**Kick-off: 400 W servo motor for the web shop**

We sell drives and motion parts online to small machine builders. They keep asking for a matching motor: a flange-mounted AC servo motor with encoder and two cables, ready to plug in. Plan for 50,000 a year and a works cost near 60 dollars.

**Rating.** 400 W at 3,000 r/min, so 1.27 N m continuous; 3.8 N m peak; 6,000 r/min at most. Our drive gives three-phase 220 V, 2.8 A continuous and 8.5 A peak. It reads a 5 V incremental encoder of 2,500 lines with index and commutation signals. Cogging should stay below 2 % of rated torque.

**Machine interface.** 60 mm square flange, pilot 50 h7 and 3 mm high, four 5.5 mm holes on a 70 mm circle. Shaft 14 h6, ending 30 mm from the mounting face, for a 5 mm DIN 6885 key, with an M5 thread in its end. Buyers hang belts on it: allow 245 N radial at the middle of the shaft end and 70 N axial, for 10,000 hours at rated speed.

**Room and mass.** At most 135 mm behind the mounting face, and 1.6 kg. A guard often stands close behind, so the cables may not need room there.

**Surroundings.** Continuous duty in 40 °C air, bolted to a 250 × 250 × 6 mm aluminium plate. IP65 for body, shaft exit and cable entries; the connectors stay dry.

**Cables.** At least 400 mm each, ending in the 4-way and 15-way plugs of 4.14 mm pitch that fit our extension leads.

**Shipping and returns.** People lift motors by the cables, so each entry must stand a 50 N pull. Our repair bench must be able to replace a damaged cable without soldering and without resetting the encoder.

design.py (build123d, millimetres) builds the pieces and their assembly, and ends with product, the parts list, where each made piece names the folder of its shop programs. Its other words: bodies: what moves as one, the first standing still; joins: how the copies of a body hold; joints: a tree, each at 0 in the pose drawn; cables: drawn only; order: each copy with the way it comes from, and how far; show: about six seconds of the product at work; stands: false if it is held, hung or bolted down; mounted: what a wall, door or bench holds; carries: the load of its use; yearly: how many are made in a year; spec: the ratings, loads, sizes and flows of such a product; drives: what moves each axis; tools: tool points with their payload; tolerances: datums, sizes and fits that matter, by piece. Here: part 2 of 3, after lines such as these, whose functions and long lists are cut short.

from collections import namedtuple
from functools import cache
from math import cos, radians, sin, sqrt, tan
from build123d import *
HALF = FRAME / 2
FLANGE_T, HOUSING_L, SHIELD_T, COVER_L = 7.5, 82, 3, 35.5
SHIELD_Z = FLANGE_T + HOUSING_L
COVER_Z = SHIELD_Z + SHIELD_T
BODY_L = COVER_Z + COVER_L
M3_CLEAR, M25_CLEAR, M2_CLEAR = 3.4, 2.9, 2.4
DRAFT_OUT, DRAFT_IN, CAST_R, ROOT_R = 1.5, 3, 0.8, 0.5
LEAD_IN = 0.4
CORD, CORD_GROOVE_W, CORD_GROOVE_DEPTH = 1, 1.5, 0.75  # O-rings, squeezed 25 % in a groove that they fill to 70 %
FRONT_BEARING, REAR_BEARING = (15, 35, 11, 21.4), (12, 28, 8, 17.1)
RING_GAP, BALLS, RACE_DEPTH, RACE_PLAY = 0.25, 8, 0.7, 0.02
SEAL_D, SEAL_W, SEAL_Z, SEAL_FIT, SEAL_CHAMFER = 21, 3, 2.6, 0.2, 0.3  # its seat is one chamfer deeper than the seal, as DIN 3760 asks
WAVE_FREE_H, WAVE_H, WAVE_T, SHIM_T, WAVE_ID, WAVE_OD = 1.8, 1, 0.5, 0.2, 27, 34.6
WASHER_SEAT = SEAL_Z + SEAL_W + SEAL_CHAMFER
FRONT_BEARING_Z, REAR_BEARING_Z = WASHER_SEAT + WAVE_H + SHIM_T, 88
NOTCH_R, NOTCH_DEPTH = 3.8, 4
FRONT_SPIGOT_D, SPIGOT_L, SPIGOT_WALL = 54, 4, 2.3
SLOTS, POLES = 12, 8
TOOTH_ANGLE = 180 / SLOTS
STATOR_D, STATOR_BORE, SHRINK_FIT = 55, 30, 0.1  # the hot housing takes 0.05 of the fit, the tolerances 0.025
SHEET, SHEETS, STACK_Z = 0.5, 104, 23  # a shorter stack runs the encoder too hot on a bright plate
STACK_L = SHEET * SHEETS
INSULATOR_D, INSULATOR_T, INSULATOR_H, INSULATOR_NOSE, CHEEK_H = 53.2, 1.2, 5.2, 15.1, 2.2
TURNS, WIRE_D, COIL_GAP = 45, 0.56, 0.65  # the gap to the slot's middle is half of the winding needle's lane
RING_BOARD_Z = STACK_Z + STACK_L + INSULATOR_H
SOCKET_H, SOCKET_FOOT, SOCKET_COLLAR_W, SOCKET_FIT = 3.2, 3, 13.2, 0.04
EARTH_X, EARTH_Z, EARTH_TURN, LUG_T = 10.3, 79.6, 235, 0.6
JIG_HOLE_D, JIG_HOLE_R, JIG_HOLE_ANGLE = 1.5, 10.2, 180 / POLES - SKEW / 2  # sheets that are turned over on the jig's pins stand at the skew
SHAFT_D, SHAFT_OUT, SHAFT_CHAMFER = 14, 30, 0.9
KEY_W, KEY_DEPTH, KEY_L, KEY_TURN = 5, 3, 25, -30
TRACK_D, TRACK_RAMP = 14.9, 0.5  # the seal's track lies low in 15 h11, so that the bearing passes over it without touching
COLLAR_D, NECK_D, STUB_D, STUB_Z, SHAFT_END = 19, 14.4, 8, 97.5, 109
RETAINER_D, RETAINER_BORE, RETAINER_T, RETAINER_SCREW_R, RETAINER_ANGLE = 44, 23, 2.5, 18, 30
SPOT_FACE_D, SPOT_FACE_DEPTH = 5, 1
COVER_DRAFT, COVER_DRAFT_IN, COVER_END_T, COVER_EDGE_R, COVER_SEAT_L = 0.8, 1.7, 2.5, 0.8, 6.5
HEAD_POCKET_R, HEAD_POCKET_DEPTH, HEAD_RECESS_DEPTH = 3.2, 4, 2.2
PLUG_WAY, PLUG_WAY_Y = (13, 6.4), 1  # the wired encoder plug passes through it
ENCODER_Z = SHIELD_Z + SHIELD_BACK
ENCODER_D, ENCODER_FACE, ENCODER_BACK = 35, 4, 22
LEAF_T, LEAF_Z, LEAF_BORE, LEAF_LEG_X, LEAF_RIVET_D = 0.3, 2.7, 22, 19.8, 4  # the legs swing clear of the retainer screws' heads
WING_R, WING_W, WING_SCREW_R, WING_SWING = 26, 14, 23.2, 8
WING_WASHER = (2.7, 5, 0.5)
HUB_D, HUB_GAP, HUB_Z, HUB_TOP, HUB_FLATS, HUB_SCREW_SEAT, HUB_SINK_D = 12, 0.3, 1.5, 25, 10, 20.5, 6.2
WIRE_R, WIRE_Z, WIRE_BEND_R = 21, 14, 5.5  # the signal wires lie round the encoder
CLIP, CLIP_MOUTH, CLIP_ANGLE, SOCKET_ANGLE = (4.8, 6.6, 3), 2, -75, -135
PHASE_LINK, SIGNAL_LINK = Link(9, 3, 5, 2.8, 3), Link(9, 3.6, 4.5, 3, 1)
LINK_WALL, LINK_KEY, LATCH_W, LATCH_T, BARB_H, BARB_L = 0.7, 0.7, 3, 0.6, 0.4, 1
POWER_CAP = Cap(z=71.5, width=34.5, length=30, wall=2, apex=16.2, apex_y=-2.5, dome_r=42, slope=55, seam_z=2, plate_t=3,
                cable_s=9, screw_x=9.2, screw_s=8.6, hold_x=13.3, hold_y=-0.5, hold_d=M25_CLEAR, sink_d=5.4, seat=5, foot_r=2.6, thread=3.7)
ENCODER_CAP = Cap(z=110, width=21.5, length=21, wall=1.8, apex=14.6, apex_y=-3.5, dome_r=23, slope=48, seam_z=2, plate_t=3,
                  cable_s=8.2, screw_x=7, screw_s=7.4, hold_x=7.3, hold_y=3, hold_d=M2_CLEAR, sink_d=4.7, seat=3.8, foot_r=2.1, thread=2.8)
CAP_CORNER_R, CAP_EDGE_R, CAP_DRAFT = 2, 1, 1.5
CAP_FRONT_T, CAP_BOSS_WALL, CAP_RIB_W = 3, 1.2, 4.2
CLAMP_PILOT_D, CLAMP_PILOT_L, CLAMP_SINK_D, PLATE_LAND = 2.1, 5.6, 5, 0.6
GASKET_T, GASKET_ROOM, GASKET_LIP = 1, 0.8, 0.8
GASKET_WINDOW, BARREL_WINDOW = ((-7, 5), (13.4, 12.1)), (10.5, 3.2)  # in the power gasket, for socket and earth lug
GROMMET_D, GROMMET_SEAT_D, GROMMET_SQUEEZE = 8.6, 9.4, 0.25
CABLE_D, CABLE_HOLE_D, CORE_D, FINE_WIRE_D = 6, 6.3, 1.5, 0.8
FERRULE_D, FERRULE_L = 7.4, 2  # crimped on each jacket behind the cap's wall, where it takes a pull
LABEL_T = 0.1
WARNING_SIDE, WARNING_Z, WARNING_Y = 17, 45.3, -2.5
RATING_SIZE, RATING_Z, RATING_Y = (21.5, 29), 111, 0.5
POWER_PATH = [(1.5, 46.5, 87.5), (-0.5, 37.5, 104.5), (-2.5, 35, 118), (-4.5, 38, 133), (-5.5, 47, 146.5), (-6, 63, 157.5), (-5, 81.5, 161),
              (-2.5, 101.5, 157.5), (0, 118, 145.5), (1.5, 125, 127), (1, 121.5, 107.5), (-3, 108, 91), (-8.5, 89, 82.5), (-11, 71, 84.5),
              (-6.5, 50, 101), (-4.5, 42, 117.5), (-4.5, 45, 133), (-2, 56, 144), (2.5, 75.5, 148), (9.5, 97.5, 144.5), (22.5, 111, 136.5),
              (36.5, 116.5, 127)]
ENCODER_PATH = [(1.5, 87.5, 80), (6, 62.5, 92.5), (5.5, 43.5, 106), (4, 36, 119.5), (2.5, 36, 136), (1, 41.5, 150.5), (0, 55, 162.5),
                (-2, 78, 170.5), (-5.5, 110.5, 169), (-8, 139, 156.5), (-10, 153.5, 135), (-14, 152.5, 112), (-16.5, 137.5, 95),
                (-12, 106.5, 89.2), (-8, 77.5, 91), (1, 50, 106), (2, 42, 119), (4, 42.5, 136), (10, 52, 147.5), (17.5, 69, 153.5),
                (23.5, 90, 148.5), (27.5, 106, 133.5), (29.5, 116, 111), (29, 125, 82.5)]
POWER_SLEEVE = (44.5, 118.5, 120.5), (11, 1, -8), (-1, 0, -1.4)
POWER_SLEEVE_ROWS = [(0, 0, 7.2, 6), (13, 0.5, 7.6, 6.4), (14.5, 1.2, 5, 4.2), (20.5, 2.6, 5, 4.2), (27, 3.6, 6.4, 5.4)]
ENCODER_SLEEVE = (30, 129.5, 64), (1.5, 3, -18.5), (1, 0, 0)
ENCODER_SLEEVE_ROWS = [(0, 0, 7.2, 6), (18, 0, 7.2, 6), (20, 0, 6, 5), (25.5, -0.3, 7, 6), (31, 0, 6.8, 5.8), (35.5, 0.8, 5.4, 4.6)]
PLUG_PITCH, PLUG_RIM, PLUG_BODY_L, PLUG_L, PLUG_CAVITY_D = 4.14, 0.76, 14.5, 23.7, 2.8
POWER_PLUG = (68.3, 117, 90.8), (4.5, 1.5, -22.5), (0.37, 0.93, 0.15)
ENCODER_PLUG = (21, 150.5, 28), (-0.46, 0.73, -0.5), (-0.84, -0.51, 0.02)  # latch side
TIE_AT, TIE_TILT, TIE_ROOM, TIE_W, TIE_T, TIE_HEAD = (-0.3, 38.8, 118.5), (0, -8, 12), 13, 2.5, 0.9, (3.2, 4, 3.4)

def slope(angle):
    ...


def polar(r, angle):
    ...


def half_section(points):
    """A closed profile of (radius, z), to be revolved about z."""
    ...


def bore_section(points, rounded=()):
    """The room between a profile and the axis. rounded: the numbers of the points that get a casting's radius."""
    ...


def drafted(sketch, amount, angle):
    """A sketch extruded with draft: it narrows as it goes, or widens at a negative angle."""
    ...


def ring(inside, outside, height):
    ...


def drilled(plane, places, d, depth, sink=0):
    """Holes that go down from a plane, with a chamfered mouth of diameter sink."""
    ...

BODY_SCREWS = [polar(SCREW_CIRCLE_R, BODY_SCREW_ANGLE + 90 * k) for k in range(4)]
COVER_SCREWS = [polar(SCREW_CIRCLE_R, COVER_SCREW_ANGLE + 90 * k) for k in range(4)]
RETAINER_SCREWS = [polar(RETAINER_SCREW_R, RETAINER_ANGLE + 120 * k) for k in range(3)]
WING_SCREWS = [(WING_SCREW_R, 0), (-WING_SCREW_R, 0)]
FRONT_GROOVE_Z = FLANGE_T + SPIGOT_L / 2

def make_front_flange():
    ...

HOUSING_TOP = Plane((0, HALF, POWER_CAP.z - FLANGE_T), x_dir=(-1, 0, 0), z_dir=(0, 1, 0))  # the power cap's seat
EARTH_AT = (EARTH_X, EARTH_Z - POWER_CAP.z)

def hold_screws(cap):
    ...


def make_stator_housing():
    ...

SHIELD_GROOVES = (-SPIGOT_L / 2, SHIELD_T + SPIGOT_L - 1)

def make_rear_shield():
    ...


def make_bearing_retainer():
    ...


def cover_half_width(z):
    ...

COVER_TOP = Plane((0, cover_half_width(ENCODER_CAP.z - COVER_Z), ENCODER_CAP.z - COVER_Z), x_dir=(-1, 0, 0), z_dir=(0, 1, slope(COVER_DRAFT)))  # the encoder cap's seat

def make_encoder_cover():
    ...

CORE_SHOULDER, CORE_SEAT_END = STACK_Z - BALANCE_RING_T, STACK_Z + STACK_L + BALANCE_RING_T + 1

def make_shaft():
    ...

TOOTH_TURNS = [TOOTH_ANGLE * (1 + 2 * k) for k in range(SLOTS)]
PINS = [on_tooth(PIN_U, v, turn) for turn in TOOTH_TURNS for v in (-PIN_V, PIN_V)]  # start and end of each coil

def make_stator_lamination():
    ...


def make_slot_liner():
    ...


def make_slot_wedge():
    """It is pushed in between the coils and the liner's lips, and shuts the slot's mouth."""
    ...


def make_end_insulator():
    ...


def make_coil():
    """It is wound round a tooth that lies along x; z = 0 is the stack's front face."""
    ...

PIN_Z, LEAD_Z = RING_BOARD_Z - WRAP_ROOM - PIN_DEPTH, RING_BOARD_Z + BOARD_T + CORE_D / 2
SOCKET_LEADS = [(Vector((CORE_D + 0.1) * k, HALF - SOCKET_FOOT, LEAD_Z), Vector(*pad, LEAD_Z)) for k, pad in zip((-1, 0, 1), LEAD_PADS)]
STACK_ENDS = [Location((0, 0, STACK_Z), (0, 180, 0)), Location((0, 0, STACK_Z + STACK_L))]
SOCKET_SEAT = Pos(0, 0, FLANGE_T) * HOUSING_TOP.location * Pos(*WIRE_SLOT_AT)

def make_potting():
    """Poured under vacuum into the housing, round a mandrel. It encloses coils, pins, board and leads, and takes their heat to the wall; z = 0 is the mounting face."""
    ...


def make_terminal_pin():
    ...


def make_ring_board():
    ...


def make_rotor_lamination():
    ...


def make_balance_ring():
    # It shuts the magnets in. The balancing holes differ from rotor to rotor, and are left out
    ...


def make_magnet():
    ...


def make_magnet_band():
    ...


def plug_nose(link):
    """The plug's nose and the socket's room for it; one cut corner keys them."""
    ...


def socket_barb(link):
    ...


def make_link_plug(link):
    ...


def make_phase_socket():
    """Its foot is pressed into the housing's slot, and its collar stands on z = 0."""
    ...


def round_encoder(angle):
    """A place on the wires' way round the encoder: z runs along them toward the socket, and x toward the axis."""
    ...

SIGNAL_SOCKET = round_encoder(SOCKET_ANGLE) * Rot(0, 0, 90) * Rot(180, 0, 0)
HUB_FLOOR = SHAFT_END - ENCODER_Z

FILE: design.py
def make_encoder_unit():
    """The standing part. Bearings, disc, read head and line drivers are set and closed in by its maker, and are not drawn"""
    link, stand_off = SIGNAL_LINK, WIRE_R - ENCODER_D / 2 + 1
    with BuildPart() as part:
        # spring plate: stiff about the axis, and soft along and across it
        with BuildSketch():
            Circle(WING_R)
            Rectangle(2 * WING_R, WING_W, mode=Mode.INTERSECT)
        extrude(amount=LEAF_T)
        Box(2 * LEAF_LEG_X, WING_W, LEAF_Z + LEAF_T, align=(Align.CENTER, Align.CENTER, Align.MIN))
        Box(2 * (LEAF_LEG_X - LEAF_T), WING_W, LEAF_Z, align=(Align.CENTER, Align.CENTER, Align.MIN), mode=Mode.SUBTRACT)
        with BuildSketch(Plane.XY.offset(LEAF_Z)):
            Circle(ENCODER_D / 2)
        extrude(amount=LEAF_T)
        with BuildSketch():
            Circle(LEAF_BORE / 2)
            for turn in (0, 180):  # the slots trim the commutation angle
                SlotArc(CenterArc((0, 0), WING_SCREW_R, turn - WING_SWING, 2 * WING_SWING, mode=Mode.PRIVATE), M25_CLEAR)
        extrude(amount=LEAF_Z + LEAF_T, mode=Mode.SUBTRACT)
        with Locations((0, 0, LEAF_Z)), PolarLocations((ENCODER_D + LEAF_BORE) / 4, 2, 90):
            Cylinder(LEAF_RIVET_D / 2, ENCODER_FACE - LEAF_Z, align=(Align.CENTER, Align.CENTER, Align.MIN))
        # case
        bore, rim = HUB_D / 2 + HUB_GAP, ENCODER_D / 2
        revolve(half_section([(bore, ENCODER_FACE), (rim, ENCODER_FACE), (rim, ENCODER_BACK - 1), (rim - 1, ENCODER_BACK), (bore, ENCODER_BACK)]), Axis.Z)
        # socket
        with Locations(SIGNAL_SOCKET * Pos(0, -link.thick / 2 - LINK_WALL)):
            Box(link.width + 2 * LINK_WALL, link.thick / 2 + LINK_WALL + stand_off, link.depth + LINK_WALL, align=(Align.CENTER, Align.MIN, Align.MAX))
        with Locations(SIGNAL_SOCKET):
            add(socket_barb(link))
            add(plug_nose(link), mode=Mode.SUBTRACT)
        # clip, which keeps the wires' pull off the plug
        with BuildSketch(round_encoder(CLIP_ANGLE)):
            Circle(CLIP[1] / 2)
            Rectangle(stand_off, CLIP[0], align=(Align.MIN, Align.CENTER))
            Circle(CLIP[0] / 2, mode=Mode.SUBTRACT)
            Rectangle(CLIP_MOUTH, CLIP[1], align=(Align.CENTER, Align.MAX), mode=Mode.SUBTRACT)
        extrude(amount=CLIP[2] / 2, both=True)
    return part.part


def make_hollow_shaft():
    """The encoder's turning part. A spanner on its flats turns it to the magnets' angle, and holds it while the central screw is tightened."""
    with BuildPart() as part:
        revolve(half_section([(HUB_D / 2, HUB_Z), (HUB_D / 2, HUB_TOP), (HUB_SINK_D / 2, HUB_TOP), (HUB_SINK_D / 2, HUB_SCREW_SEAT), (M3_CLEAR / 2, HUB_SCREW_SEAT), (M3_CLEAR / 2, HUB_FLOOR),
                              (STUB_D / 2, HUB_FLOOR), (STUB_D / 2, HUB_Z + LEAD_IN), (STUB_D / 2 + LEAD_IN, HUB_Z)]), Axis.Z)
        with Locations((0, 0, ENCODER_BACK)), PolarLocations(HUB_FLATS / 2, 2):
            Box(HUB_D, HUB_D, HUB_TOP, align=(Align.MIN, Align.CENTER, Align.MIN), mode=Mode.SUBTRACT)
    return part.part


# ======== Cable caps
def seam(cap):
    """The sloping face between cap and clamp plate; its y runs up the slope, its z along the cable."""
    return Plane((0, -cap.length / 2, cap.seam_z), x_dir=(1, 0, 0), z_dir=(0, -sin(radians(cap.slope)), cos(radians(cap.slope))))


def clamp_screws(cap):
    return [(cap.screw_x, cap.screw_s), (-cap.screw_x, cap.screw_s)]


def cap_plan(cap, inset=0.0):
    with BuildSketch() as sketch:
        RectangleRounded(cap.width - 2 * inset, cap.length - 2 * inset, max(CAP_CORNER_R - inset, 0.8))
    return sketch.sketch


@cache
def cap_skin(cap, inset=0.0):
    """Cap and clamp plate as one body; with an inset, the room inside."""
    with BuildPart() as part:
        add(drafted(cap_plan(cap, inset), cap.apex, CAP_DRAFT))
        with Locations((0, cap.apex_y, cap.apex - cap.dome_r)):
            Sphere(cap.dome_r - inset, rotation=(0, 90, 0), mode=Mode.INTERSECT)
        if not inset:
            fillet(part.faces().filter_by(GeomType.SPHERE).edges(), CAP_EDGE_R)
    return part.part


def gasket_plan(cap, play=0.0):
    with BuildSketch() as sketch:
        add(cap_plan(cap, GASKET_LIP + play))
        for x, y in hold_screws(cap):  # the bosses' feet stand on the metal and limit the squeeze
            with Locations((x * cap.width / 2 / cap.hold_x, y)):
                SlotCenterToCenter(cap.width - 2 * cap.hold_x, 2 * (cap.foot_r + play), mode=Mode.SUBTRACT)
    return sketch.sketch


@cache
def cap_room(cap):
    """What the mould's core forms: the hollow, less bosses and ribs, and the gasket's rebate."""
    face = seam(cap)
    rib_end = face.from_local_coords((0, cap.screw_s + CAP_RIB_W / 2, -CLAMP_PILOT_L - 1.4)).Y
    with BuildPart() as ribs:
        with BuildSketch(Plane.XY.offset(cap.apex), mode=Mode.PRIVATE) as plan:
            with Locations((cap.screw_x, rib_end), (-cap.screw_x, rib_end)):
                RectangleRounded(CAP_RIB_W + 0.3, cap.length, 1, align=(Align.CENTER, Align.MAX))
        add(drafted(plan.sketch, -cap.apex, 1))
        split(bisect_by=Plane(face.from_local_coords((0, cap.screw_s - CAP_RIB_W / 2, 0)), z_dir=face.y_dir))
    with BuildPart() as part:
        add(cap_skin(cap, cap.wall))
        split(bisect_by=face.offset(-CAP_FRONT_T), keep=Keep.BOTTOM)
        add(ribs.part, mode=Mode.SUBTRACT)
        with Locations(*hold_screws(cap)):
            boss = cap.sink_d / 2 + CAP_BOSS_WALL
            Cone(boss, boss + cap.apex * slope(1), cap.apex, align=(Align.CENTER, Align.CENTER, Align.MIN), mode=Mode.SUBTRACT)
        extrude(gasket_plan(cap), amount=GASKET_ROOM)
    return max(part.solids(), key=lambda solid: solid.volume)


def plate_room(cap):
    """All that lies in front of the seam, above a lip that spares the plate a feather edge; z = 0 is the seam."""
    foot = PLATE_LAND * slope(cap.slope)
    with BuildPart() as part:
        with BuildSketch(Plane.YZ):
            Polygon((foot, 0), (cap.length, 0), (cap.length, cap.length), (foot + cap.length * slope(DRAFT_IN), cap.length), align=None)
        extrude(amount=cap.width, both=True)
    return part.part


def undrilled_cap(cap):
    with BuildPart() as part:
        add(cap_skin(cap))
        add(plate_room(cap).moved(seam(cap).location), mode=Mode.SUBTRACT)
        add(cap_room(cap), mode=Mode.SUBTRACT)
        with Locations(*[(x, y, cap.seat) for x, y in hold_screws(cap)]):
            Cone(cap.sink_d / 2 - 0.1, cap.sink_d / 2 + 0.03, cap.apex - cap.seat, align=(Align.CENTER, Align.CENTER, Align.MIN), mode=Mode.SUBTRACT)
            Cone(cap.hold_d / 2 - 0.04, cap.hold_d / 2, cap.seat, align=(Align.CENTER, Align.CENTER, Align.MAX), mode=Mode.SUBTRACT)
    return part.part


def cable_cap(cap):
    with BuildPart() as part:
        add(undrilled_cap(cap))
        # the cable's way and the screws' pilots are drilled, not formed by a slanting slide
        add(drilled(seam(cap), [(0, cap.cable_s)], CABLE_HOLE_D, CAP_FRONT_T + 0.1, GROMMET_SEAT_D), mode=Mode.SUBTRACT)
        add(drilled(seam(cap), clamp_screws(cap), CLAMP_PILOT_D, CLAMP_PILOT_L), mode=Mode.SUBTRACT)
    return part.part


def clamp_plate(cap):
    """It lies on z = 0, which is the seam."""
    with BuildPart() as part:
        add(cap_skin(cap).moved(seam(cap).location.inverse()))
        split(bisect_by=Plane.XY.offset(cap.plate_t), keep=Keep.BOTTOM)
        fillet(part.faces().sort_by(Axis.Z)[-1].edges(), 0.5)
        add(plate_room(cap), mode=Mode.INTERSECT)
        with Locations((0, cap.cable_s, 0)):
            Cone(CABLE_HOLE_D / 2, CABLE_HOLE_D / 2 + 0.1, cap.plate_t, align=(Align.CENTER, Align.CENTER, Align.MIN), mode=Mode.SUBTRACT)
        add(drilled(Plane.XY.offset(cap.plate_t), clamp_screws(cap), M25_CLEAR, cap.plate_t, CLAMP_SINK_D), mode=Mode.SUBTRACT)
    return part.part


def make_power_cap():
    return cable_cap(POWER_CAP)


def make_encoder_cap():
    return cable_cap(ENCODER_CAP)


def make_power_clamp_plate():
    return clamp_plate(POWER_CAP)


def make_encoder_clamp_plate():
    return clamp_plate(ENCODER_CAP)


def make_power_gasket():
    (left, front), (right, back) = GASKET_WINDOW
    with BuildPart() as part:
        with BuildSketch():
            add(gasket_plan(POWER_CAP, 0.1))
            with Locations((left, front)):
                RectangleRounded(right - left, back - front, 1.5, align=Align.MIN, mode=Mode.SUBTRACT)
            with Locations(Location(EARTH_AT, EARTH_TURN)):
                SlotOverall(*BARREL_WINDOW, align=(Align.MIN, Align.CENTER), mode=Mode.SUBTRACT)
        extrude(amount=GASKET_T)
    return part.part


def make_encoder_gasket():
    with BuildPart() as part:
        with BuildSketch():
            add(gasket_plan(ENCODER_CAP, 0.1))
            with Locations((0, PLUG_WAY_Y)):
                SlotOverall(*PLUG_WAY, rotation=90, mode=Mode.SUBTRACT)
        extrude(amount=GASKET_T)
    return part.part


def make_grommet():
    """Its cone lies in the cap's seat; the clamp plate presses it in, and so round the jacket."""
    nose, rim = (CABLE_HOLE_D - GROMMET_SEAT_D) / 2, (GROMMET_D - GROMMET_SEAT_D) / 2
    with BuildPart() as part:
        revolve(half_section([(CABLE_D / 2, GROMMET_SQUEEZE), (CABLE_D / 2, nose), (CABLE_HOLE_D / 2, nose), (GROMMET_D / 2, rim), (GROMMET_D / 2, GROMMET_SQUEEZE)]), Axis.Z)
    return part.part


# ======== Labels
def make_warning_label():
    with BuildPart() as part:
        with BuildSketch() as sketch:
            RegularPolygon(WARNING_SIDE / sqrt(3), 3, rotation=90)
            fillet(sketch.vertices(), 0.6)
        extrude(amount=LABEL_T)
    return part.part


def make_rating_label():
    with BuildPart() as part:
        with BuildSketch():
            RectangleRounded(*RATING_SIZE, 2)
        extrude(amount=LABEL_T)
    return part.part


# ======== Bought parts
def ball_row(bearing):
    """Radius of the balls' circle, and of a ball."""
    ball = 0.14 * (bearing[1] - bearing[0])
    return bearing[3] / 2 - RACE_DEPTH + ball, ball


def make_inner_ring(bearing):
    with BuildPart() as part:
        add(ring(bearing[0], bearing[3], bearing[2]))
        with Locations((0, 0, bearing[2] / 2)):
            Torus(*ball_row(bearing), mode=Mode.SUBTRACT)
    return part.part


def make_outer_ring(bearing):
    # Ring, shields, cage and balls are one solid; the balls run in the inner ring's groove
    circle, ball = ball_row(bearing)
    with BuildPart() as part:
        add(ring(bearing[3] + 2 * RING_GAP, bearing[1], bearing[2]))
        chamfer(part.edges().filter_by(GeomType.CIRCLE).group_by(SortBy.RADIUS)[-1], 0.3)
        with Locations((0, 0, bearing[2] / 2)), PolarLocations(circle, BALLS, 180 / BALLS):
            Sphere(ball - RACE_PLAY)
    return part.part


def make_wave_washer():
    """Three waves, drawn at the fitted height."""
    rise = (WAVE_H - WAVE_T) / 2
    rims = [Edge.make_spline([Vector(*polar(d / 2, a), rise * (1 + cos(radians(3 * a)))) for a in range(0, 360, 10)], periodic=True) for d in (WAVE_ID, WAVE_OD)]
    with BuildPart() as part:
        add(Solid.extrude(Face.make_surface_from_curves(*rims), (0, 0, WAVE_T)))
    return part.part


def make_lip_seal():
    """Its lip looks outward, so that water and gear oil press it on the shaft."""
    shaft, case, web = TRACK_D / 2, (SEAL_D + SEAL_FIT) / 2, SEAL_W - 0.9
    with BuildPart() as part:
        revolve(half_section([(case, SEAL_W), (case, 0), (case - 1, 0), (case - 1, web), (shaft + 1.1, web), (shaft + 0.7, 0.4),
                              (shaft, 0.7), (shaft, 1.1), (shaft + 0.3, SEAL_W)]), Axis.Z)
    return part.part


def make_o_ring(seat):
    """As it lies in its groove, between the floor and a bore of this diameter."""
    with BuildPart() as part:
        Torus((seat - CORD_GROOVE_DEPTH) / 2, CORD / 2)
    return part.part


SPRING_WASHER_T = 0.7


def make_spring_washer():
    return ring(3.1, 5.5, SPRING_WASHER_T)


def shank(d, length, top=0.0):
    return [(0.38 * d, -length), (d / 2, 0.12 * d - length), (d / 2, top)]


def cross_recess(z, span):
    with BuildSketch(Plane.XY.offset(z)) as sketch:
        Rectangle(span, span / 4)
        Rectangle(span / 4, span)
    return sketch.sketch


KNURLS, KNURL_W = 24, 0.25


def make_cap_screw(d, length, knurled=False):
    head, key = {2: (3.8, 1.5), 2.5: (4.5, 2), 3: (5.5, 2.5)}[d]
    with BuildPart() as part:
        revolve(bore_section([*shank(d, length), (head / 2, 0), (head / 2, 0.9 * d), (head / 2 - d / 12, d)]), Axis.Z)
        with BuildSketch(Plane.XY.offset(d)):
            RegularPolygon(key / 2, 6, major_radius=False)
        extrude(amount=-0.55 * d, mode=Mode.SUBTRACT)
        if knurled:
            with BuildSketch(Plane.XY.offset(d)):
                with PolarLocations(head / 2, KNURLS):
                    Rectangle(KNURL_W, KNURL_W, rotation=45)
            extrude(amount=-0.85 * d, mode=Mode.SUBTRACT)
    return part.part


def make_pan_screw(length):
    d, head, high = 3, 5.6, 2.4
    with BuildPart() as part:
        revolve(bore_section([*shank(d, length), (head / 2, 0), (head / 2, high)]), Axis.Z)
        fillet(part.edges().filter_by(GeomType.CIRCLE).sort_by(Axis.Z)[-1], 0.55 * high)
        extrude(cross_recess(high, head / 2), amount=-0.6 * high, mode=Mode.SUBTRACT)
    return part.part


CLAMP_SCREW_L, CLAMP_HEAD_D = 8, 4.7


def make_clamp_screw():
    """Countersunk, 2.5 x 8; its cone meets the plate's at z = 0."""
    with BuildPart() as part:
        top = (CLAMP_HEAD_D - CLAMP_SINK_D) / 2
        revolve(bore_section([*shank(2.5, CLAMP_SCREW_L, (2.5 - CLAMP_SINK_D) / 2), (CLAMP_HEAD_D / 2, top), (CLAMP_HEAD_D / 2, 0)]), Axis.Z)
        extrude(cross_recess(0, 2.6), amount=-0.9, mode=Mode.SUBTRACT)
    return part.part


LUG_BARREL = (3.6, 7.4, 1.2)  # from, to, radius


def make_earth_lug():
    with BuildPart() as part:
        with BuildSketch():
            Circle(2.8)
            Rectangle(LUG_BARREL[1], 2, align=(Align.MIN, Align.CENTER))
            Circle(1.6, mode=Mode.SUBTRACT)
        extrude(amount=LUG_T)
        with BuildSketch(Plane.YZ.offset(LUG_BARREL[0])):
            with Locations((0, LUG_BARREL[2] + 0.1)):
                Circle(LUG_BARREL[2])
        extrude(amount=LUG_BARREL[1] - LUG_BARREL[0])
    return part.part


def ways(columns, rows):
    return [((i - (columns - 1) / 2) * PLUG_PITCH, (j - (rows - 1) / 2) * PLUG_PITCH) for j in range(rows) for i in range(columns)]


def make_plug(columns, rows):
    """Wires enter at z = 0; the latch is on +x."""
    w, h = columns * PLUG_PITCH + 2 * PLUG_RIM, rows * PLUG_PITCH + 2 * PLUG_RIM
    with BuildPart() as part:
        with BuildSketch():
            RectangleRounded(w, h, 0.6)
        extrude(amount=PLUG_BODY_L)
        with Locations((-w / 2, 0, 0.5)):  # finger lip
            Box(2, h - 1.2, 1)
        with BuildSketch(Plane.XY.offset(PLUG_BODY_L)):
            with Locations(*ways(columns, rows)):
                RectangleRounded(PLUG_PITCH - 0.5, PLUG_PITCH - 0.5, 0.5)
        extrude(amount=PLUG_L - PLUG_BODY_L)
        with BuildSketch(Plane.XZ):  # latch
            Polygon(*[(w / 2 + x, z) for x, z in [(0, 10), (1.8, 10), (1.8, 4.5), (3.6, 4.5), (3, 7), (3, 19), (2, 20.5), (0.9, 20.5), (0.9, 19), (1.8, 19), (1.8, 13), (0, 13)]], align=None)
        extrude(amount=1.8, both=True)
        with Locations(*ways(columns, rows)):
            Cylinder(PLUG_CAVITY_D / 2, PLUG_L, align=(Align.CENTER, Align.CENTER, Align.MIN), mode=Mode.SUBTRACT)
    return part.part


CONTACT_Z = 4


def make_contact():
    with BuildPart() as part:
        revolve(bore_section([(1, 0), (1, 6), (PLUG_CAVITY_D / 2, 6), (PLUG_CAVITY_D / 2, 10), (0.65, 11), (0.65, 17.5), (0.3, 18.3)]), Axis.Z)
    return part.part


def make_sleeve(rows):
    with BuildPart() as part:
        for column, mode in ((2, Mode.ADD), (3, Mode.SUBTRACT)):
            for row in rows:
                with BuildSketch(Plane.XY.offset(row[0])):
                    with Locations((row[1], 0)):
                        Circle(row[column] / 2)
            loft(ruled=True, mode=mode)
    return part.part


def make_cable_tie():
    with BuildPart() as part:
        with BuildSketch():
            RectangleRounded(TIE_ROOM + 2 * TIE_T, TIE_ROOM + 2 * TIE_T, CABLE_D / 2 + TIE_T)
            RectangleRounded(TIE_ROOM, TIE_ROOM, CABLE_D / 2, mode=Mode.SUBTRACT)
        extrude(amount=TIE_W / 2, both=True)
        with Locations((TIE_ROOM / 2 + TIE_HEAD[0] / 2 - 0.2, TIE_ROOM / 2 - TIE_HEAD[1] / 2)):
            Box(*TIE_HEAD)
    return part.part


# ======== Places
MOTOR = Plane((0, 0, HALF), x_dir=(-1, 0, 0), z_dir=(0, 1, 0)).location
TO_FRONT = Rot(0, 180, 0)


def at(z, x=0.0, y=0.0, turn=0.0):
    return MOTOR * Location((x, y, z), turn)


def aimed(origin, along, side):
    z, x = Vector(along).normalized(), Vector(side)
    return Plane(origin, x_dir=x - z * x.dot(z), z_dir=z).location


POWER_SEAT, ENCODER_SEAT = at(FLANGE_T) * HOUSING_TOP.location, at(COVER_Z) * COVER_TOP.location
POWER_SEAM, ENCODER_SEAM = POWER_SEAT * seam(POWER_CAP).location, ENCODER_SEAT * seam(ENCODER_CAP).location
SEAMS = ((POWER_SEAM, POWER_CAP), (ENCODER_SEAM, ENCODER_CAP))
LUG = POWER_SEAT * Location(EARTH_AT, EARTH_TURN)
PHASE_PLUG, SIGNAL_PLUG = MOTOR * SOCKET_SEAT * Pos(0, 0, SOCKET_H), at(ENCODER_Z) * SIGNAL_SOCKET
# Each row of magnets starts at its end of the stack; the rear row and its sheets are turned over
ROWS = [at(STACK_Z, turn=KEY_TURN), at(STACK_Z + STACK_L, turn=KEY_TURN + 2 * JIG_HOLE_ANGLE) * Rot(180, 0, 0)]
SHEET_PLACES = [ROWS[0] * Pos(0, 0, k * SHEET) for k in range(SHEETS // 2)] + [ROWS[1] * Pos(0, 0, k * SHEET) for k in reversed(range(SHEETS // 2))]
MAGNET_PLACES = [row * Rot(0, 0, k * 360 / POLES) for row in ROWS for k in range(POLES)]
RATING_AT = aimed((cover_half_width(RATING_Z - COVER_Z), RATING_Z, HALF + RATING_Y), (1, slope(COVER_DRAFT), 0), (0, 1, 0))
WASHER_PLACES = ([at(NOTCH_DEPTH, x, y) * TO_FRONT for x, y in BODY_SCREWS] + [at(COVER_Z, x, y) for x, y in BODY_SCREWS]
                 + [at(BODY_L - HEAD_RECESS_DEPTH, x, y) for x, y in COVER_SCREWS] + [LUG * Pos(0, 0, LUG_T)])
ON_WASHER = [place * Pos(0, 0, SPRING_WASHER_T) for place in WASHER_PLACES]

if __name__ == "__main__":
    stator_sheet, rotor_sheet, liner, coil, pin, magnet = make_stator_lamination(), make_rotor_lamination(), make_slot_liner(), make_coil(), make_terminal_pin(), make_magnet()
    insulator, washer, grommet, contact, o_ring = make_end_insulator(), make_spring_washer(), make_grommet(), make_contact(), make_o_ring(FRONT_SPIGOT_D)
    body_screw, cover_screw, small_screw, retainer_screw = make_cap_screw(3, 12, knurled=True), make_pan_screw(45), make_cap_screw(2.5, 8), make_cap_screw(2.5, 12)
    encoder_cap_screw, clamp_screw, balance_ring, wedge, band = make_cap_screw(2, 6), make_clamp_screw(), make_balance_ring(), make_slot_wedge(), make_magnet_band()
    assembly = Compound(children=[
        at(FLANGE_T) * make_stator_housing(),  # Stator housing-1
        at(0) * make_front_flange(),  # Front flange-1
        at(SHIELD_Z) * make_rear_shield(),  # Rear shield-1
        at(COVER_Z) * make_encoder_cover(),  # Encoder cover-1
        at(0, turn=KEY_TURN) * make_shaft(),  # Shaft-1
        *[at(STACK_Z + k * SHEET) * stator_sheet for k in range(SHEETS)],  # Stator lamination
        *[at(STACK_Z - INSULATOR_T, turn=turn - TOOTH_ANGLE) * liner for turn in TOOTH_TURNS],  # Slot liner
        *[at(STACK_Z - INSULATOR_T, turn=turn - TOOTH_ANGLE) * wedge for turn in TOOTH_TURNS],  # Slot wedge
        *[MOTOR * end * insulator for end in STACK_ENDS],  # End insulator
        *[at(STACK_Z, turn=turn) * coil for turn in TOOTH_TURNS],  # Stator coil
        at(0) * make_potting(),  # Potting-1
        *[at(PIN_Z, x, y) * pin for x, y in PINS],  # Terminal pin
        at(RING_BOARD_Z) * make_ring_board(),  # Ring board-1
        *[place * rotor_sheet for place in SHEET_PLACES],  # Rotor lamination
        *[place * magnet for place in MAGNET_PLACES],  # Rotor magnet
        *[at(z) * balance_ring for z in (CORE_SHOULDER, STACK_Z + STACK_L)],  # Balance ring
        *[row * band for row in ROWS],  # Magnet band
        at(FRONT_BEARING_Z) * make_inner_ring(FRONT_BEARING),  # Front bearing inner ring-1
        at(FRONT_BEARING_Z) * make_outer_ring(FRONT_BEARING),  # Front bearing outer ring-1
        at(REAR_BEARING_Z) * make_inner_ring(REAR_BEARING),  # Rear bearing inner ring-1
        at(REAR_BEARING_Z) * make_outer_ring(REAR_BEARING),  # Rear bearing outer ring-1
        at(WASHER_SEAT) * make_wave_washer(),  # Wave washer-1
        at(FRONT_BEARING_Z - SHIM_T) * ring(WAVE_ID, WAVE_OD, SHIM_T),  # Shim-1
        at(SEAL_Z) * make_lip_seal(),  # Lip seal-1
        at(REAR_BEARING_Z - RETAINER_T) * make_bearing_retainer(),  # Bearing retainer-1
        *[at(ENCODER_Z - SPOT_FACE_DEPTH, x, y) * retainer_screw for x, y in RETAINER_SCREWS],  # Retainer screw, thread lock
        *[at(z) * o_ring for z in (FRONT_GROOVE_Z, SHIELD_Z + SHIELD_GROOVES[1])],  # End O-ring
        at(SHIELD_Z + SHIELD_GROOVES[0]) * make_o_ring(STATOR_D),  # Shield O-ring-1
        *[place * washer for place in WASHER_PLACES],  # Spring washer
        *[place * body_screw for place in ON_WASHER[:8]],  # Body screw
        *[place * cover_screw for place in ON_WASHER[8:12]],  # Cover screw
        at(ENCODER_Z) * make_encoder_unit(),  # Encoder unit-1
        at(ENCODER_Z) * make_hollow_shaft(),  # Encoder hollow shaft-1
        *[at(ENCODER_Z + LEAF_T, x, y) * ring(*WING_WASHER) for x, y in WING_SCREWS],  # Wing washer
        *[at(ENCODER_Z + LEAF_T + WING_WASHER[2], x, y) * small_screw for x, y in WING_SCREWS],  # Wing screw, thread lock
        at(ENCODER_Z + HUB_SCREW_SEAT) * make_cap_screw(3, 16),  # Hub screw, thread lock-1
        SIGNAL_PLUG * make_link_plug(SIGNAL_LINK),  # Board plug-1
        MOTOR * SOCKET_SEAT * make_phase_socket(),  # Phase socket-1
        PHASE_PLUG * make_link_plug(PHASE_LINK),  # Phase plug-1
        LUG * make_earth_lug(),  # Earth lug-1
        ON_WASHER[12] * make_pan_screw(5),  # Earth screw-1
        POWER_SEAT * make_power_gasket(),  # Power gasket-1
        POWER_SEAT * make_power_cap(),  # Power cap-1
        POWER_SEAM * make_power_clamp_plate(),  # Power clamp plate-1
        *[POWER_SEAT * Pos(x, y, POWER_CAP.seat) * small_screw for x, y in hold_screws(POWER_CAP)],  # Power cap screw, thread lock
        ENCODER_SEAT * make_encoder_gasket(),  # Encoder gasket-1
        ENCODER_SEAT * make_encoder_cap(),  # Encoder cap-1
        ENCODER_SEAM * make_encoder_clamp_plate(),  # Encoder clamp plate-1
        *[ENCODER_SEAT * Pos(x, y, ENCODER_CAP.seat) * encoder_cap_screw for x, y in hold_screws(ENCODER_CAP)],  # Encoder cap screw, thread lock
        *[face * Pos(0, cap.cable_s, -CAP_FRONT_T - FERRULE_L) * ring(CABLE_D, FERRULE_D, FERRULE_L) for face, cap in SEAMS],  # Jacket ferrule
        *[face * Pos(0, cap.cable_s) * grommet for face, cap in SEAMS],  # Grommet
        *[face * Pos(x, y, cap.plate_t) * clamp_screw for face, cap in SEAMS for x, y in clamp_screws(cap)],  # Clamp screw
        aimed(*POWER_PLUG) * make_plug(2, 2),  # Power plug-1
        *[aimed(*POWER_PLUG) * Pos(x, y, CONTACT_Z) * contact for x, y in ways(2, 2)],  # Power contact
        aimed(*ENCODER_PLUG) * make_plug(3, 5),  # Encoder plug-1
        *[aimed(*ENCODER_PLUG) * Pos(x, y, CONTACT_Z) * contact for x, y in ways(3, 5)],  # Encoder contact
        aimed(*POWER_SLEEVE) * make_sleeve(POWER_SLEEVE_ROWS),  # Power sleeve-1
        aimed(*ENCODER_SLEEVE) * make_sleeve(ENCODER_SLEEVE_ROWS),  # Encoder sleeve-1
        Location(TIE_AT, TIE_TILT) * make_cable_tie(),  # Cable tie-1
        aimed((HALF, WARNING_Z, HALF + WARNING_Y), (1, 0, 0), (0, 1, 0)) * make_warning_label(),  # Warning label-1
        RATING_AT * make_rating_label(),  # Rating label-1
    ])

# ======== Cables
X, Y, Z = Vector(1, 0, 0), Vector(0, 1, 0), Vector(0, 0, 1)


def point(place, x=0.0, y=0.0, z=0.0):
    return (place * Pos(x, y, z)).position


def way(place, x=0.0, y=0.0, z=0.0):
    return (point(place, x, y, z) - point(place)).normalized()


def cable(d, colour, *stops):
    """Each stop is a point with its direction, or a bare point, which the cable passes smoothly."""
    places = [Vector(stop[0] if len(stop) == 2 else stop) for stop in stops]
    through = []
    for k, (stop, here) in enumerate(zip(stops, places)):
        heading = Vector(stop[1]) if len(stop) == 2 else (here - places[k - 1]).normalized() + (places[k + 1] - here).normalized()
        through.append(["stator", [round(v, 2) for v in here], [round(v, 3) for v in heading.normalized()]])
    return {"d": d, "finish": colour + " plastic", "through": through}


JACKET_INSIDE = CAP_FRONT_T + FERRULE_L + 0.3  # how far the jacket reaches past the seam


def jacket(face, cap, path, sleeve, rows):
    out, mouth = way(face, z=1), aimed(*sleeve)
    return cable(CABLE_D, "#18171b", (point(face, 0, cap.cable_s, -JACKET_INSIDE), out), (point(face, 0, cap.cable_s, cap.plate_t + 0.5), out), *path,
                 (point(mouth), way(mouth, z=1)), (point(mouth, z=rows[1][0]), way(mouth, z=1)))


def tail(d, colour, sleeve, rows, strand, plug, contact, *loop):
    """A core from the jacket's end, through the sleeve, to its crimp contact."""
    mouth, face = aimed(*sleeve), aimed(*plug)
    inside = [(point(mouth, row[1] + strand[0], strand[1], row[0]), way(mouth, 0.1 * row[1], 0, 1)) for row in (rows[2], rows[-1])]
    return cable(d, colour, *inside, *loop, (point(face, *contact, -1), way(face, z=1)), (point(face, *contact, CONTACT_Z), way(face, z=1)))

def phase_core(colour, side):
    """From the jacket's end, in an arch under the cap, down into the phase plug."""
    x = side * PHASE_LINK.pitch
    arch = [(point(POWER_SEAT, x * spread, y, z), way(POWER_SEAT, 0, *polar(1, rise))) for spread, y, z, rise in PHASE_ARCH]
    return cable(CORE_D, colour, (point(POWER_SEAM, side * CORE_D * 1.1, POWER_CAP.cable_s, -JACKET_INSIDE), way(POWER_SEAM, z=-1)), *arch, (point(PHASE_PLUG, x, 0, PHASE_LINK.grip), -Z))


def socket_lead(colour, ends):
    foot, pad = (point(MOTOR, *end) for end in ends)
    return cable(CORE_D, colour, (foot, pad - foot), (pad, pad - foot))


def in_bundle(k):
    """Where one of the fifteen fine wires lies in their bundle."""
    return polar(1.7, 36 * k) if k < 10 else polar(0.8, 72 * k)


def signal_wire(k, colour):
    """From the jacket's end down through the cover, round the encoder and through its clip to the plug."""
    start, inward = point(ENCODER_SEAM, 0, ENCODER_CAP.cable_s, -JACKET_INSIDE), way(ENCODER_SEAM, z=-1)
    drop = sqrt((WIRE_R + WIRE_BEND_R) ** 2 - WIRE_BEND_R**2)
    stations = [aimed(start, inward, X), aimed(point(at(ENCODER_Z + WIRE_Z), 0, drop + 2), -Z, X), aimed(point(at(ENCODER_Z + WIRE_Z), 0, drop), -Z, X),
                *[at(ENCODER_Z) * round_encoder(angle) for angle in range(75, CLIP_ANGLE - 1, -30)]]
    column, row = divmod(sorted(range(len(FINE_WIRES)), key=lambda n: in_bundle(n)[1]).index(k), 2)
    contact = point(SIGNAL_PLUG, (column - 3.5) * SIGNAL_LINK.pitch, (row - 0.5) * SIGNAL_LINK.pitch, SIGNAL_LINK.grip)
    return cable(FINE_WIRE_D, colour, *[(point(place, *in_bundle(k)), way(place, z=1)) for place in stations], (contact, way(SIGNAL_PLUG, z=-1)))


def encoder_tail(k, colour):
    """The fine wires leave the sleeve downward, and turn back up to the plug."""
    mouth, face, contact = aimed(*ENCODER_SLEEVE), aimed(*ENCODER_PLUG), ways(3, 5)[k]
    strand = in_bundle(k)
    low = point(mouth, 0.8 + 1.6 * strand[0], 1.2 * strand[1], ENCODER_SLEEVE_ROWS[-1][0] + 3.2) + way(face, z=1) * 3.2
    entry = point(face, *contact, -5)
    rise = [(entry + (low - entry).normalized() * 4, entry - low)] if entry.Z > low.Z + 8 else []
    return tail(FINE_WIRE_D, colour, ENCODER_SLEEVE, ENCODER_SLEEVE_ROWS, strand, ENCODER_PLUG, contact, (low, way(face, z=1)), *rise)


PHASES, EARTH = ["#c8141e", "#e6c31e", "#1c3c96"], "#14965a"
FINE_WIRES = ["black", "#1c3c96", "#e6c31e", "grey", "#6e3c1e", "white", "#e67814", "#14965a", "#783c96", "#c8141e", "#e696b4", "#50aadc", "#c8c8a0", "#c8141e", "black"]
CORE_PLACES = [(0.85, -0.85), (-0.85, -0.85), (0.85, 0.85), (-0.85, 0.85)]
PHASE_ARCH = [(0.55, -2.9, 5.5, 0), (0.7, 1.2, 8, 54), (0.9, 5.3, 10.5, 0)]  # share of the plug's pitch, y, z and rise
# The earth core lies in a loop under the phases; it is the longest core, and the last to break. Its x, y, z and heading
EARTH_LOOP = [(1.5, 1.2, 3.4, 90), (-3, 5.7, 2.8, 180), (-7.5, 1.2, 2.2, 270), (-3, -3.3, 1.8, 0), (3.8, -0.7, 1.8, 42)]
# Supply, all from the separate drive:
#   220 V three-phase, 2.8 A rated, 8.5 A peak: power plug 1, 2, 3 -> red, yellow, blue cores of 0.5 mm2 -> phase plug and socket -> ring board U, V, W -> four coils a phase, in star.
#   Earth: power plug 4 -> green-yellow core -> ring lug on the housing.
#   5 V, 0.2 A: encoder plug -> shielded cable -> board plug -> encoder unit; A, B, Z, U, V, W go back as pairs.
#   There is no brake, fan, fuse or stop button: the drive limits the current, guards against overload and cuts the phases.
# Cores are drawn only where they leave the jackets, and the earth core in one colour
CABLES = [
    jacket(POWER_SEAM, POWER_CAP, POWER_PATH, POWER_SLEEVE, POWER_SLEEVE_ROWS),
    jacket(ENCODER_SEAM, ENCODER_CAP, ENCODER_PATH, ENCODER_SLEEVE, ENCODER_SLEEVE_ROWS),
    *[phase_core(colour, side) for colour, side in zip(PHASES, (1, 0, -1))],
    *[socket_lead(colour, ends) for colour, ends in zip(PHASES, SOCKET_LEADS)],
    cable(CORE_D, EARTH, (point(POWER_SEAM, 0, POWER_CAP.cable_s - CORE_D, -JACKET_INSIDE), way(POWER_SEAM, z=-1)),
          *[(point(POWER_SEAT, x, y, z), way(POWER_SEAT, *polar(1, heading))) for x, y, z, heading in EARTH_LOOP], (point(LUG, LUG_BARREL[1], 0, LUG_BARREL[2] + 0.1), way(LUG, -1))),
    *[signal_wire(k, colour) for k, colour in enumerate(FINE_WIRES)],
    *[tail(CORE_D, colour, POWER_SLEEVE, POWER_SLEEVE_ROWS, strand, POWER_PLUG, contact)
      for colour, strand, contact in zip([EARTH, PHASES[2], PHASES[1], PHASES[0]], CORE_PLACES, ways(2, 2))],
    *[encoder_tail(k, colour) for k, colour in enumerate(FINE_WIRES)],
]


# ======== Product
def copies(name, count, first=1):
    return [f"{name}-{k}" for k in range(first, first + count)]


def made(folder, material, finish, **more):
    return {"folder": folder, "material": material, "finish": finish, **more}


def bought(name, finish, material, grams, **more):
    return {"bought": name, "finish": finish, "material": material, "grams": grams, **more}


def screw(name, finish="blackened steel"):
    return {"bought": name, "finish": finish}


def fit(d, z, size, **more):
    return {"at": [d / 2, 0, z], "size": size, **more}


def level(r, z, within):
    return {"at": [r, 0, z], "place": within}


def gland(seat, z):
    """The floor of an O-ring's groove."""
    return fit(seat - 2 * CORD_GROOVE_DEPTH, z, "js8")


def tolerance(datums, *features):
    return {"general": "ISO 2768-mK", "datums": [list(at) for at in datums], "features": list(features)}


def put(names, source, travel=30):
    return {"put": [names] if isinstance(names, str) else names, "from": [round(v, 4) for v in source], "travel": travel}


def in_place(names, how):
    return {"put": [names] if isinstance(names, str) else names, "in_place": how}


def stacked(name):
    return [{"put": [f"{name}-1"]}, *[put(sheet, Y, 5) for sheet in copies(name, SHEETS - 1, 2)]]


def cap_steps(name, seat, face, first):
    up, out = way(seat, z=1), way(face, z=1)
    cap = {"group": f"{name} cap", "steps": [{"put": [f"{name} cap-1"]}, put(f"Jacket ferrule-{first}", -up, 12)]}
    return [put(f"{name} gasket-1", up), cap, put(f"@{name} cap", up), put(copies(f"{name} cap screw, thread lock", 2), up), put(f"Grommet-{first}", out, 6),
            put(f"{name} clamp plate-1", out, 6), put(copies("Clamp screw", 2, 2 * first - 1), out, 12)]


def plug_steps(name, plug, count):
    along = way(aimed(*plug), z=1)
    return [{"group": f"{name} plug", "steps": [{"put": [f"{name} plug-1"]}, put(copies(f"{name} contact", count), -along, 24)]}, put(f"@{name} plug", Y)]


STATOR_SHEETS, ROTOR_SHEETS, COILS, MAGNETS = copies("Stator lamination", SHEETS), copies("Rotor lamination", SHEETS), copies("Stator coil", SLOTS), copies("Rotor magnet", len(MAGNET_PLACES))
BANDS, WEDGES = copies("Magnet band", len(ROWS)), copies("Slot wedge", SLOTS)
TERMINALS, BALANCE_RINGS, WASHERS = copies("Terminal pin", 2 * SLOTS), copies("Balance ring", 2), copies("Spring washer", len(WASHER_PLACES))
CAST_GREY, CAP_BLACK = "aluminium", "#232326 plastic"
POWER_PLUG_KIT = "4-way plug of 4.14 pitch with crimp pins, 600 V 9.5 A"
ENCODER_PLUG_KIT = "15-way plug of 4.14 pitch with crimp pins"
ENCODER_UNIT = "hollow-shaft optical encoder 35 x 8, 5 V, 2500 lines with index and 8-pole commutation, on a spring plate, 105 C"
SHAFT_LOAD_AT = [0, -SHAFT_OUT / 2, HALF]

product = {
    "name": "AC servo motor, 60 mm flange, 400 W",
    "yearly": 50000,
    "pieces": {
        "Stator housing": made("stator_housing", "aluminium 6063-T6", "#161518 paint"),
        "Front flange": made("front_flange", "aluminium A380", CAST_GREY),
        "Rear shield": made("rear_shield", "aluminium A380", CAST_GREY),
        "Encoder cover": made("encoder_cover", "aluminium A380", CAST_GREY),
        "Shaft": made("shaft", "steel C45", "steel"),
        "Stator lamination": made("stator_lamination", "electrical steel M400-50A", "steel"),
        "Rotor lamination": made("rotor_lamination", "electrical steel M400-50A", "steel"),
        "Balance ring": made("balance_ring", "brass C260", "brass"),
        "End insulator": made("end_insulator", "PBT-GF30 V0", "black plastic"),
        "Ring board": made("ring_board", "FR4", "green plastic"),
        "Bearing retainer": made("bearing_retainer", "galvanised steel DX51D", "zinc steel"),
        "Power cap": made("power_cap", "PBT-GF30 V0", CAP_BLACK),
        "Encoder cap": made("encoder_cap", "PBT-GF30 V0", CAP_BLACK),
        "Power clamp plate": made("power_clamp_plate", "PBT-GF30 V0", CAP_BLACK),
        "Encoder clamp plate": made("encoder_clamp_plate", "PBT-GF30 V0", CAP_BLACK),
        "Power gasket": made("power_gasket", "rubber NBR", "black rubber"),
        "Encoder gasket": made("encoder_gasket", "rubber NBR", "black rubber"),
        "Warning label": made("warning_label", "PET", "#e8cd1e plastic"),
        "Rating label": made("rating_label", "PET", "#dcdce4 plastic"),
        # Coils, potting and magnet band are made in place from bought wire, resin and cord; each is drawn as one solid
        "Stator coil": bought(f"enamelled copper wire {WIRE_D} mm, grade 1, class F, {TURNS} turns", "copper", "copper", 12.6),
        "Slot liner": bought("aramid slot insulation paper 0.2, class H, supplied creased", "#ebe6d2 plastic", "aramid paper", 0.28),
        "Slot wedge": bought("aramid slot wedge 0.25, class H, supplied creased", "#ebe6d2 plastic", "aramid paper", 0.05),
        "Potting": bought("filled epoxy potting resin, class F, 1 W/mK, 18 kV/mm", "#b4823c plastic", "epoxy resin", 33),
        "Terminal pin": bought("tinned brass terminal pin 1 x 6, knurled foot", "tin", "brass", 0.04),
        "Rotor magnet": bought("NdFeB N45SH crowned magnet 8.6 x 2.9 x 26", "nickel", "NdFeB", 4.3),
        "Magnet band": bought("aramid cord, wound wet with epoxy resin", "#c8aa46 plastic", "aramid cord", 0.5),
        # Both bearings are shielded and greased for life; the front one slides in its seat, the rear one is clamped.
        "Front bearing inner ring": {"bought": "BEARING 6202"},
        "Front bearing outer ring": {"bought": "BEARING 6202"},
        "Rear bearing inner ring": {"bought": "BEARING 6001"},
        "Rear bearing outer ring": {"bought": "BEARING 6001"},
        "Wave washer": bought(f"bearing preload wave washer {WAVE_ID} x {WAVE_OD} x {WAVE_T}, free height {WAVE_FREE_H}, 112 N at {WAVE_H}", "blackened steel", "spring steel", 1.4, flexible=True),
        "Shim": bought(f"shim ring {WAVE_ID} x {WAVE_OD} x {SHIM_T}, picked from 0.1 to 0.5", "steel", "steel", 0.6),
        "Lip seal": bought("radial shaft seal 15 x 21 x 3, NBR", "black rubber", "rubber NBR", 0.9),
        "End O-ring": {"bought": "ORING 52x1", "material": "rubber NBR"},
        "Shield O-ring": {"bought": "ORING 53x1", "material": "rubber NBR"},
        "Grommet": bought("conical cable seal grommet 6 x 8.6, NBR", "black rubber", "rubber NBR", 0.07),
        "Jacket ferrule": bought("crimp ferrule for a 6 mm jacket, 7.4 x 2", "tin", "brass", 0.25),
        # These come captive on their screws, and go in with them; the order lists them apart
        "Spring washer": bought("spring lock washer for M3, 5.5 x 0.7, captive on its screw", "blackened steel", "spring steel", 0.1),
        "Wing washer": bought("plain washer ISO 7092, 2.7 x 5 x 0.5", "zinc steel", "steel", 0.05),
        "Body screw": screw("ISO4762 M3x12"),
        "Cover screw": bought("pan head tie screw M3 x 45, cross recess, DIN 7985", "blackened steel", "steel", 2.6,
                              threads=[{"male": True, "d": 3, "pitch": 0.5, "from": [0, 0, -20], "to": [0, 0, -45]}]),
        "Retainer screw, thread lock": screw("ISO4762 M2.5x12"),
        "Wing screw, thread lock": screw("ISO4762 M2.5x8"),
        "Hub screw, thread lock": screw("ISO4762 M3x16"),
        "Earth screw": screw("ISO7045 M3x5", "zinc steel"),
        "Power cap screw, thread lock": screw("ISO4762 M2.5x8"),
        "Encoder cap screw, thread lock": screw("ISO4762 M2x6"),
        "Clamp screw": bought("countersunk cross-recess screw for plastics 2.5 x 8", "blackened steel", "steel", 0.35,
                              threads=[{"male": True, "d": 2.5, "pitch": -1.1, "from": [0, 0, -1.5], "to": [0, 0, -CLAMP_SCREW_L]}]),
        "Encoder unit": bought(ENCODER_UNIT, "dark grey paint", "aluminium", 30),
        "Encoder hollow shaft": bought(ENCODER_UNIT, "steel", "stainless steel", 15),
        "Board plug": bought("16-way keyed latching plug, two rows of 1.0 pitch, 50 V 1 A, 105 C", "white plastic", "PBT", 0.3),
        "Phase socket": bought("3-way keyed panel socket of 3.0 pitch with leads, 300 V 8.5 A, 130 C", "black plastic", "PBT", 0.6),
        "Phase plug": bought("3-way keyed latching plug of 3.0 pitch, 300 V 8.5 A, 130 C", "white plastic", "PBT", 0.5),
        "Earth lug": bought("crimp ring terminal M3, 0.5 mm2", "tin", "copper", 0.3),
        "Power plug": bought(POWER_PLUG_KIT, "#f0e8e2 plastic", "PA6", 1.5),
        "Power contact": bought(POWER_PLUG_KIT, "tin", "brass", 0.2),
        "Encoder plug": bought(ENCODER_PLUG_KIT, "#ebe1d2 plastic", "PA6", 4.8),
        "Encoder contact": bought(ENCODER_PLUG_KIT, "tin", "brass", 0.2),
        "Power sleeve": bought("heat-shrink sleeve 9 / 3 x 27", "#1e1c20 plastic", "polyolefin", 0.3, flexible=True),
        "Encoder sleeve": bought("heat-shrink sleeve 9 / 3 x 36", "#1e1c20 plastic", "polyolefin", 0.4, flexible=True),
        "Cable tie": bought("cable tie 2.5 x 100, trimmed", "white plastic", "PA6", 0.2),
    },
    "bodies": {
        "stator": ["Stator housing-1"],
        "rotor": ["Shaft-1", *ROTOR_SHEETS, *MAGNETS, *BALANCE_RINGS, *BANDS, "Front bearing inner ring-1", "Rear bearing inner ring-1", "Encoder hollow shaft-1", "Hub screw, thread lock-1"],
    },
    "joins": [
        *[[a, b, "glue"] for a, b in zip(STATOR_SHEETS, STATOR_SHEETS[1:])],  # the strip comes coated with bonding varnish, and the stack is baked, then ground
        *[[sheet, "Stator housing-1", "press"] for sheet in STATOR_SHEETS],  # shrunk in as one stack, with the housing at 170 C
        *[[sheet, "Shaft-1", "press"] for sheet in ROTOR_SHEETS + BALANCE_RINGS],
        *[[magnet, BALANCE_RINGS[k // POLES], "glue"] for k, magnet in enumerate(MAGNETS)],  # the main bond is to the flats of its 52 sheets
        *[[BANDS[k // POLES], magnet, "glue"] for k, magnet in enumerate(MAGNETS)],
        *[[coil, end, "tie"] for coil in COILS for end in copies("End insulator", 2)],
        *[["Potting-1", other, "glue"] for other in ["Stator housing-1", *copies("End insulator", 2), *WEDGES]],
        *[[COILS[k // 2], pin, "solder"] for k, pin in enumerate(TERMINALS)],
        *[[pin, "End insulator-2", "press"] for pin in TERMINALS],
        *[[pin, "Ring board-1", "solder"] for pin in TERMINALS],
        ["Front bearing inner ring-1", "Shaft-1", "press"], ["Rear bearing inner ring-1", "Shaft-1", "press"], ["Lip seal-1", "Front flange-1", "press"],
        ["Phase socket-1", "Stator housing-1", "press"], ["Phase plug-1", "Phase socket-1", "snap"], ["Board plug-1", "Encoder unit-1", "snap"],
        ["Warning label-1", "Stator housing-1", "glue"], ["Rating label-1", "Encoder cover-1", "glue"],
    ],
    "joints": [{"name": "shaft", "type": "hinge", "on": "stator", "moves": "rotor", "at": [0, 0, HALF], "axis": [0, -1, 0]}],
    "drives": [{"joint": "shaft", "by": [COILS[0], MAGNETS[0]], "rated": 1.27, "peak": 3.8, "speed": 36000, "brake": False}],  # 3,000 rpm rated, 6,000 at most
    "tools": [{"on": "Shaft-1", "at": SHAFT_LOAD_AT, "payload_kg": 25}],  # the radial load allowed at the middle of the shaft's end
    "cables": CABLES,
    # Each pigtail comes finished and tested, with its cap, clamp plate, grommet and ferrule on it. The cap is slid back along the jacket while the plug inside is mated.
    "order": [
        {"group": "wound stator", "steps": [
            *stacked("Stator lamination"), put(copies("Slot liner", SLOTS), Y, 60), put("End insulator-1", -Y), put("End insulator-2", Y), put(TERMINALS, Y),
            in_place(COILS, "wound"), put(WEDGES, Y, 65), put("Ring board-1", Y)]},
        # The socket's leads are soldered to the board through the housing's open rear, before the resin is poured.
        # A PTFE masking screw, flush with the bore, shuts the earth screw's hole until the resin has cured, and keeps its thread bare
        {"group": "housing", "steps": [{"put": ["Stator housing-1"]}, put("@wound stator", Y, 80), put("Phase socket-1", Z, 10), in_place("Potting-1", "poured")]},
        {"group": "rotor core", "steps": stacked("Rotor lamination")},
        {"group": "shield", "steps": [
            {"put": ["Rear shield-1"]}, put(["Rear bearing inner ring-1", "Rear bearing outer ring-1"], -Y), put("Bearing retainer-1", -Y),
            put(copies("Retainer screw, thread lock", 3), Y), put("Shield O-ring-1", -Y), put("End O-ring-2", Y)]},
        {"group": "flange", "steps": [{"put": ["Front flange-1"]}, put("Lip seal-1", Y), put("Wave washer-1", Y), put("Shim-1", Y), put("End O-ring-1", Y)]},
        # The motor is built up on its shaft, so that every press bears on one of the shaft's ends
        {"put": ["Shaft-1"]}, put(BALANCE_RINGS[0], Y, 92), put("@rotor core", Y, 90), *[put(magnet, way(place, 1), 10) for magnet, place in zip(MAGNETS, MAGNET_PLACES)],
        put(BALANCE_RINGS[1], Y, 38), *[in_place(band, "wound") for band in BANDS], put(["Front bearing inner ring-1", "Front bearing outer ring-1"], -Y, 55),
        # The drive end stands in the anvil's collet, and a slide lowers the housing clear of the magnets; a sleeve presses on the rear bearing's inner ring.
        # Flange and seal go on last, so neither they nor the front bearing's balls take that force
        put("@housing", Y, 115), put("@shield", Y), put(WASHERS[4:8], Y), put(copies("Body screw", 4, 5), Y),
        put("@flange", -Y, 50), put(WASHERS[:4], -Y), put(copies("Body screw", 4), -Y),
        # Direct current holds the rotor on a pole while the hollow shaft is turned to the edge of U and screwed fast
        put(["Encoder unit-1", "Encoder hollow shaft-1"], Y), put(copies("Wing washer", 2), Y), put(copies("Wing screw, thread lock", 2), Y), put("Hub screw, thread lock-1", Y),
        # The board plug is passed through gasket and cover first; its wires are long enough for the cover to stand off behind the encoder
        put("Board plug-1", way(SIGNAL_PLUG, z=1), 8), put("Encoder cover-1", Y, 40), put(WASHERS[8:12], Y), put(copies("Cover screw", 4), Y, 50),
        put("Earth lug-1", Z), put(WASHERS[12], Z), put("Earth screw-1", Z), put("Phase plug-1", Z, 10),
        *cap_steps("Encoder", ENCODER_SEAT, ENCODER_SEAM, 2), *cap_steps("Power", POWER_SEAT, POWER_SEAM, 1),
        in_place(["Power sleeve-1", "Encoder sleeve-1"], "threaded"), *plug_steps("Power", POWER_PLUG, 4), *plug_steps("Encoder", ENCODER_PLUG, 15),
        put(["Warning label-1", "Rating label-1"], X, 10), in_place("Cable tie-1", "tied"),
    ],
    "show": [{"move": {"shaft": 90}, "seconds": 0.8}, {"move": {"shaft": 180}, "seconds": 0.8}, {"move": {"shaft": 1260}, "seconds": 2.4, "steady": True}, {"move": {"shaft": 0}, "seconds": 2.4}],
    "carries": [{"on": ["Shaft-1"], "newtons": 245}],
    "stands": False,
    "mounted": ["Front flange-1"],
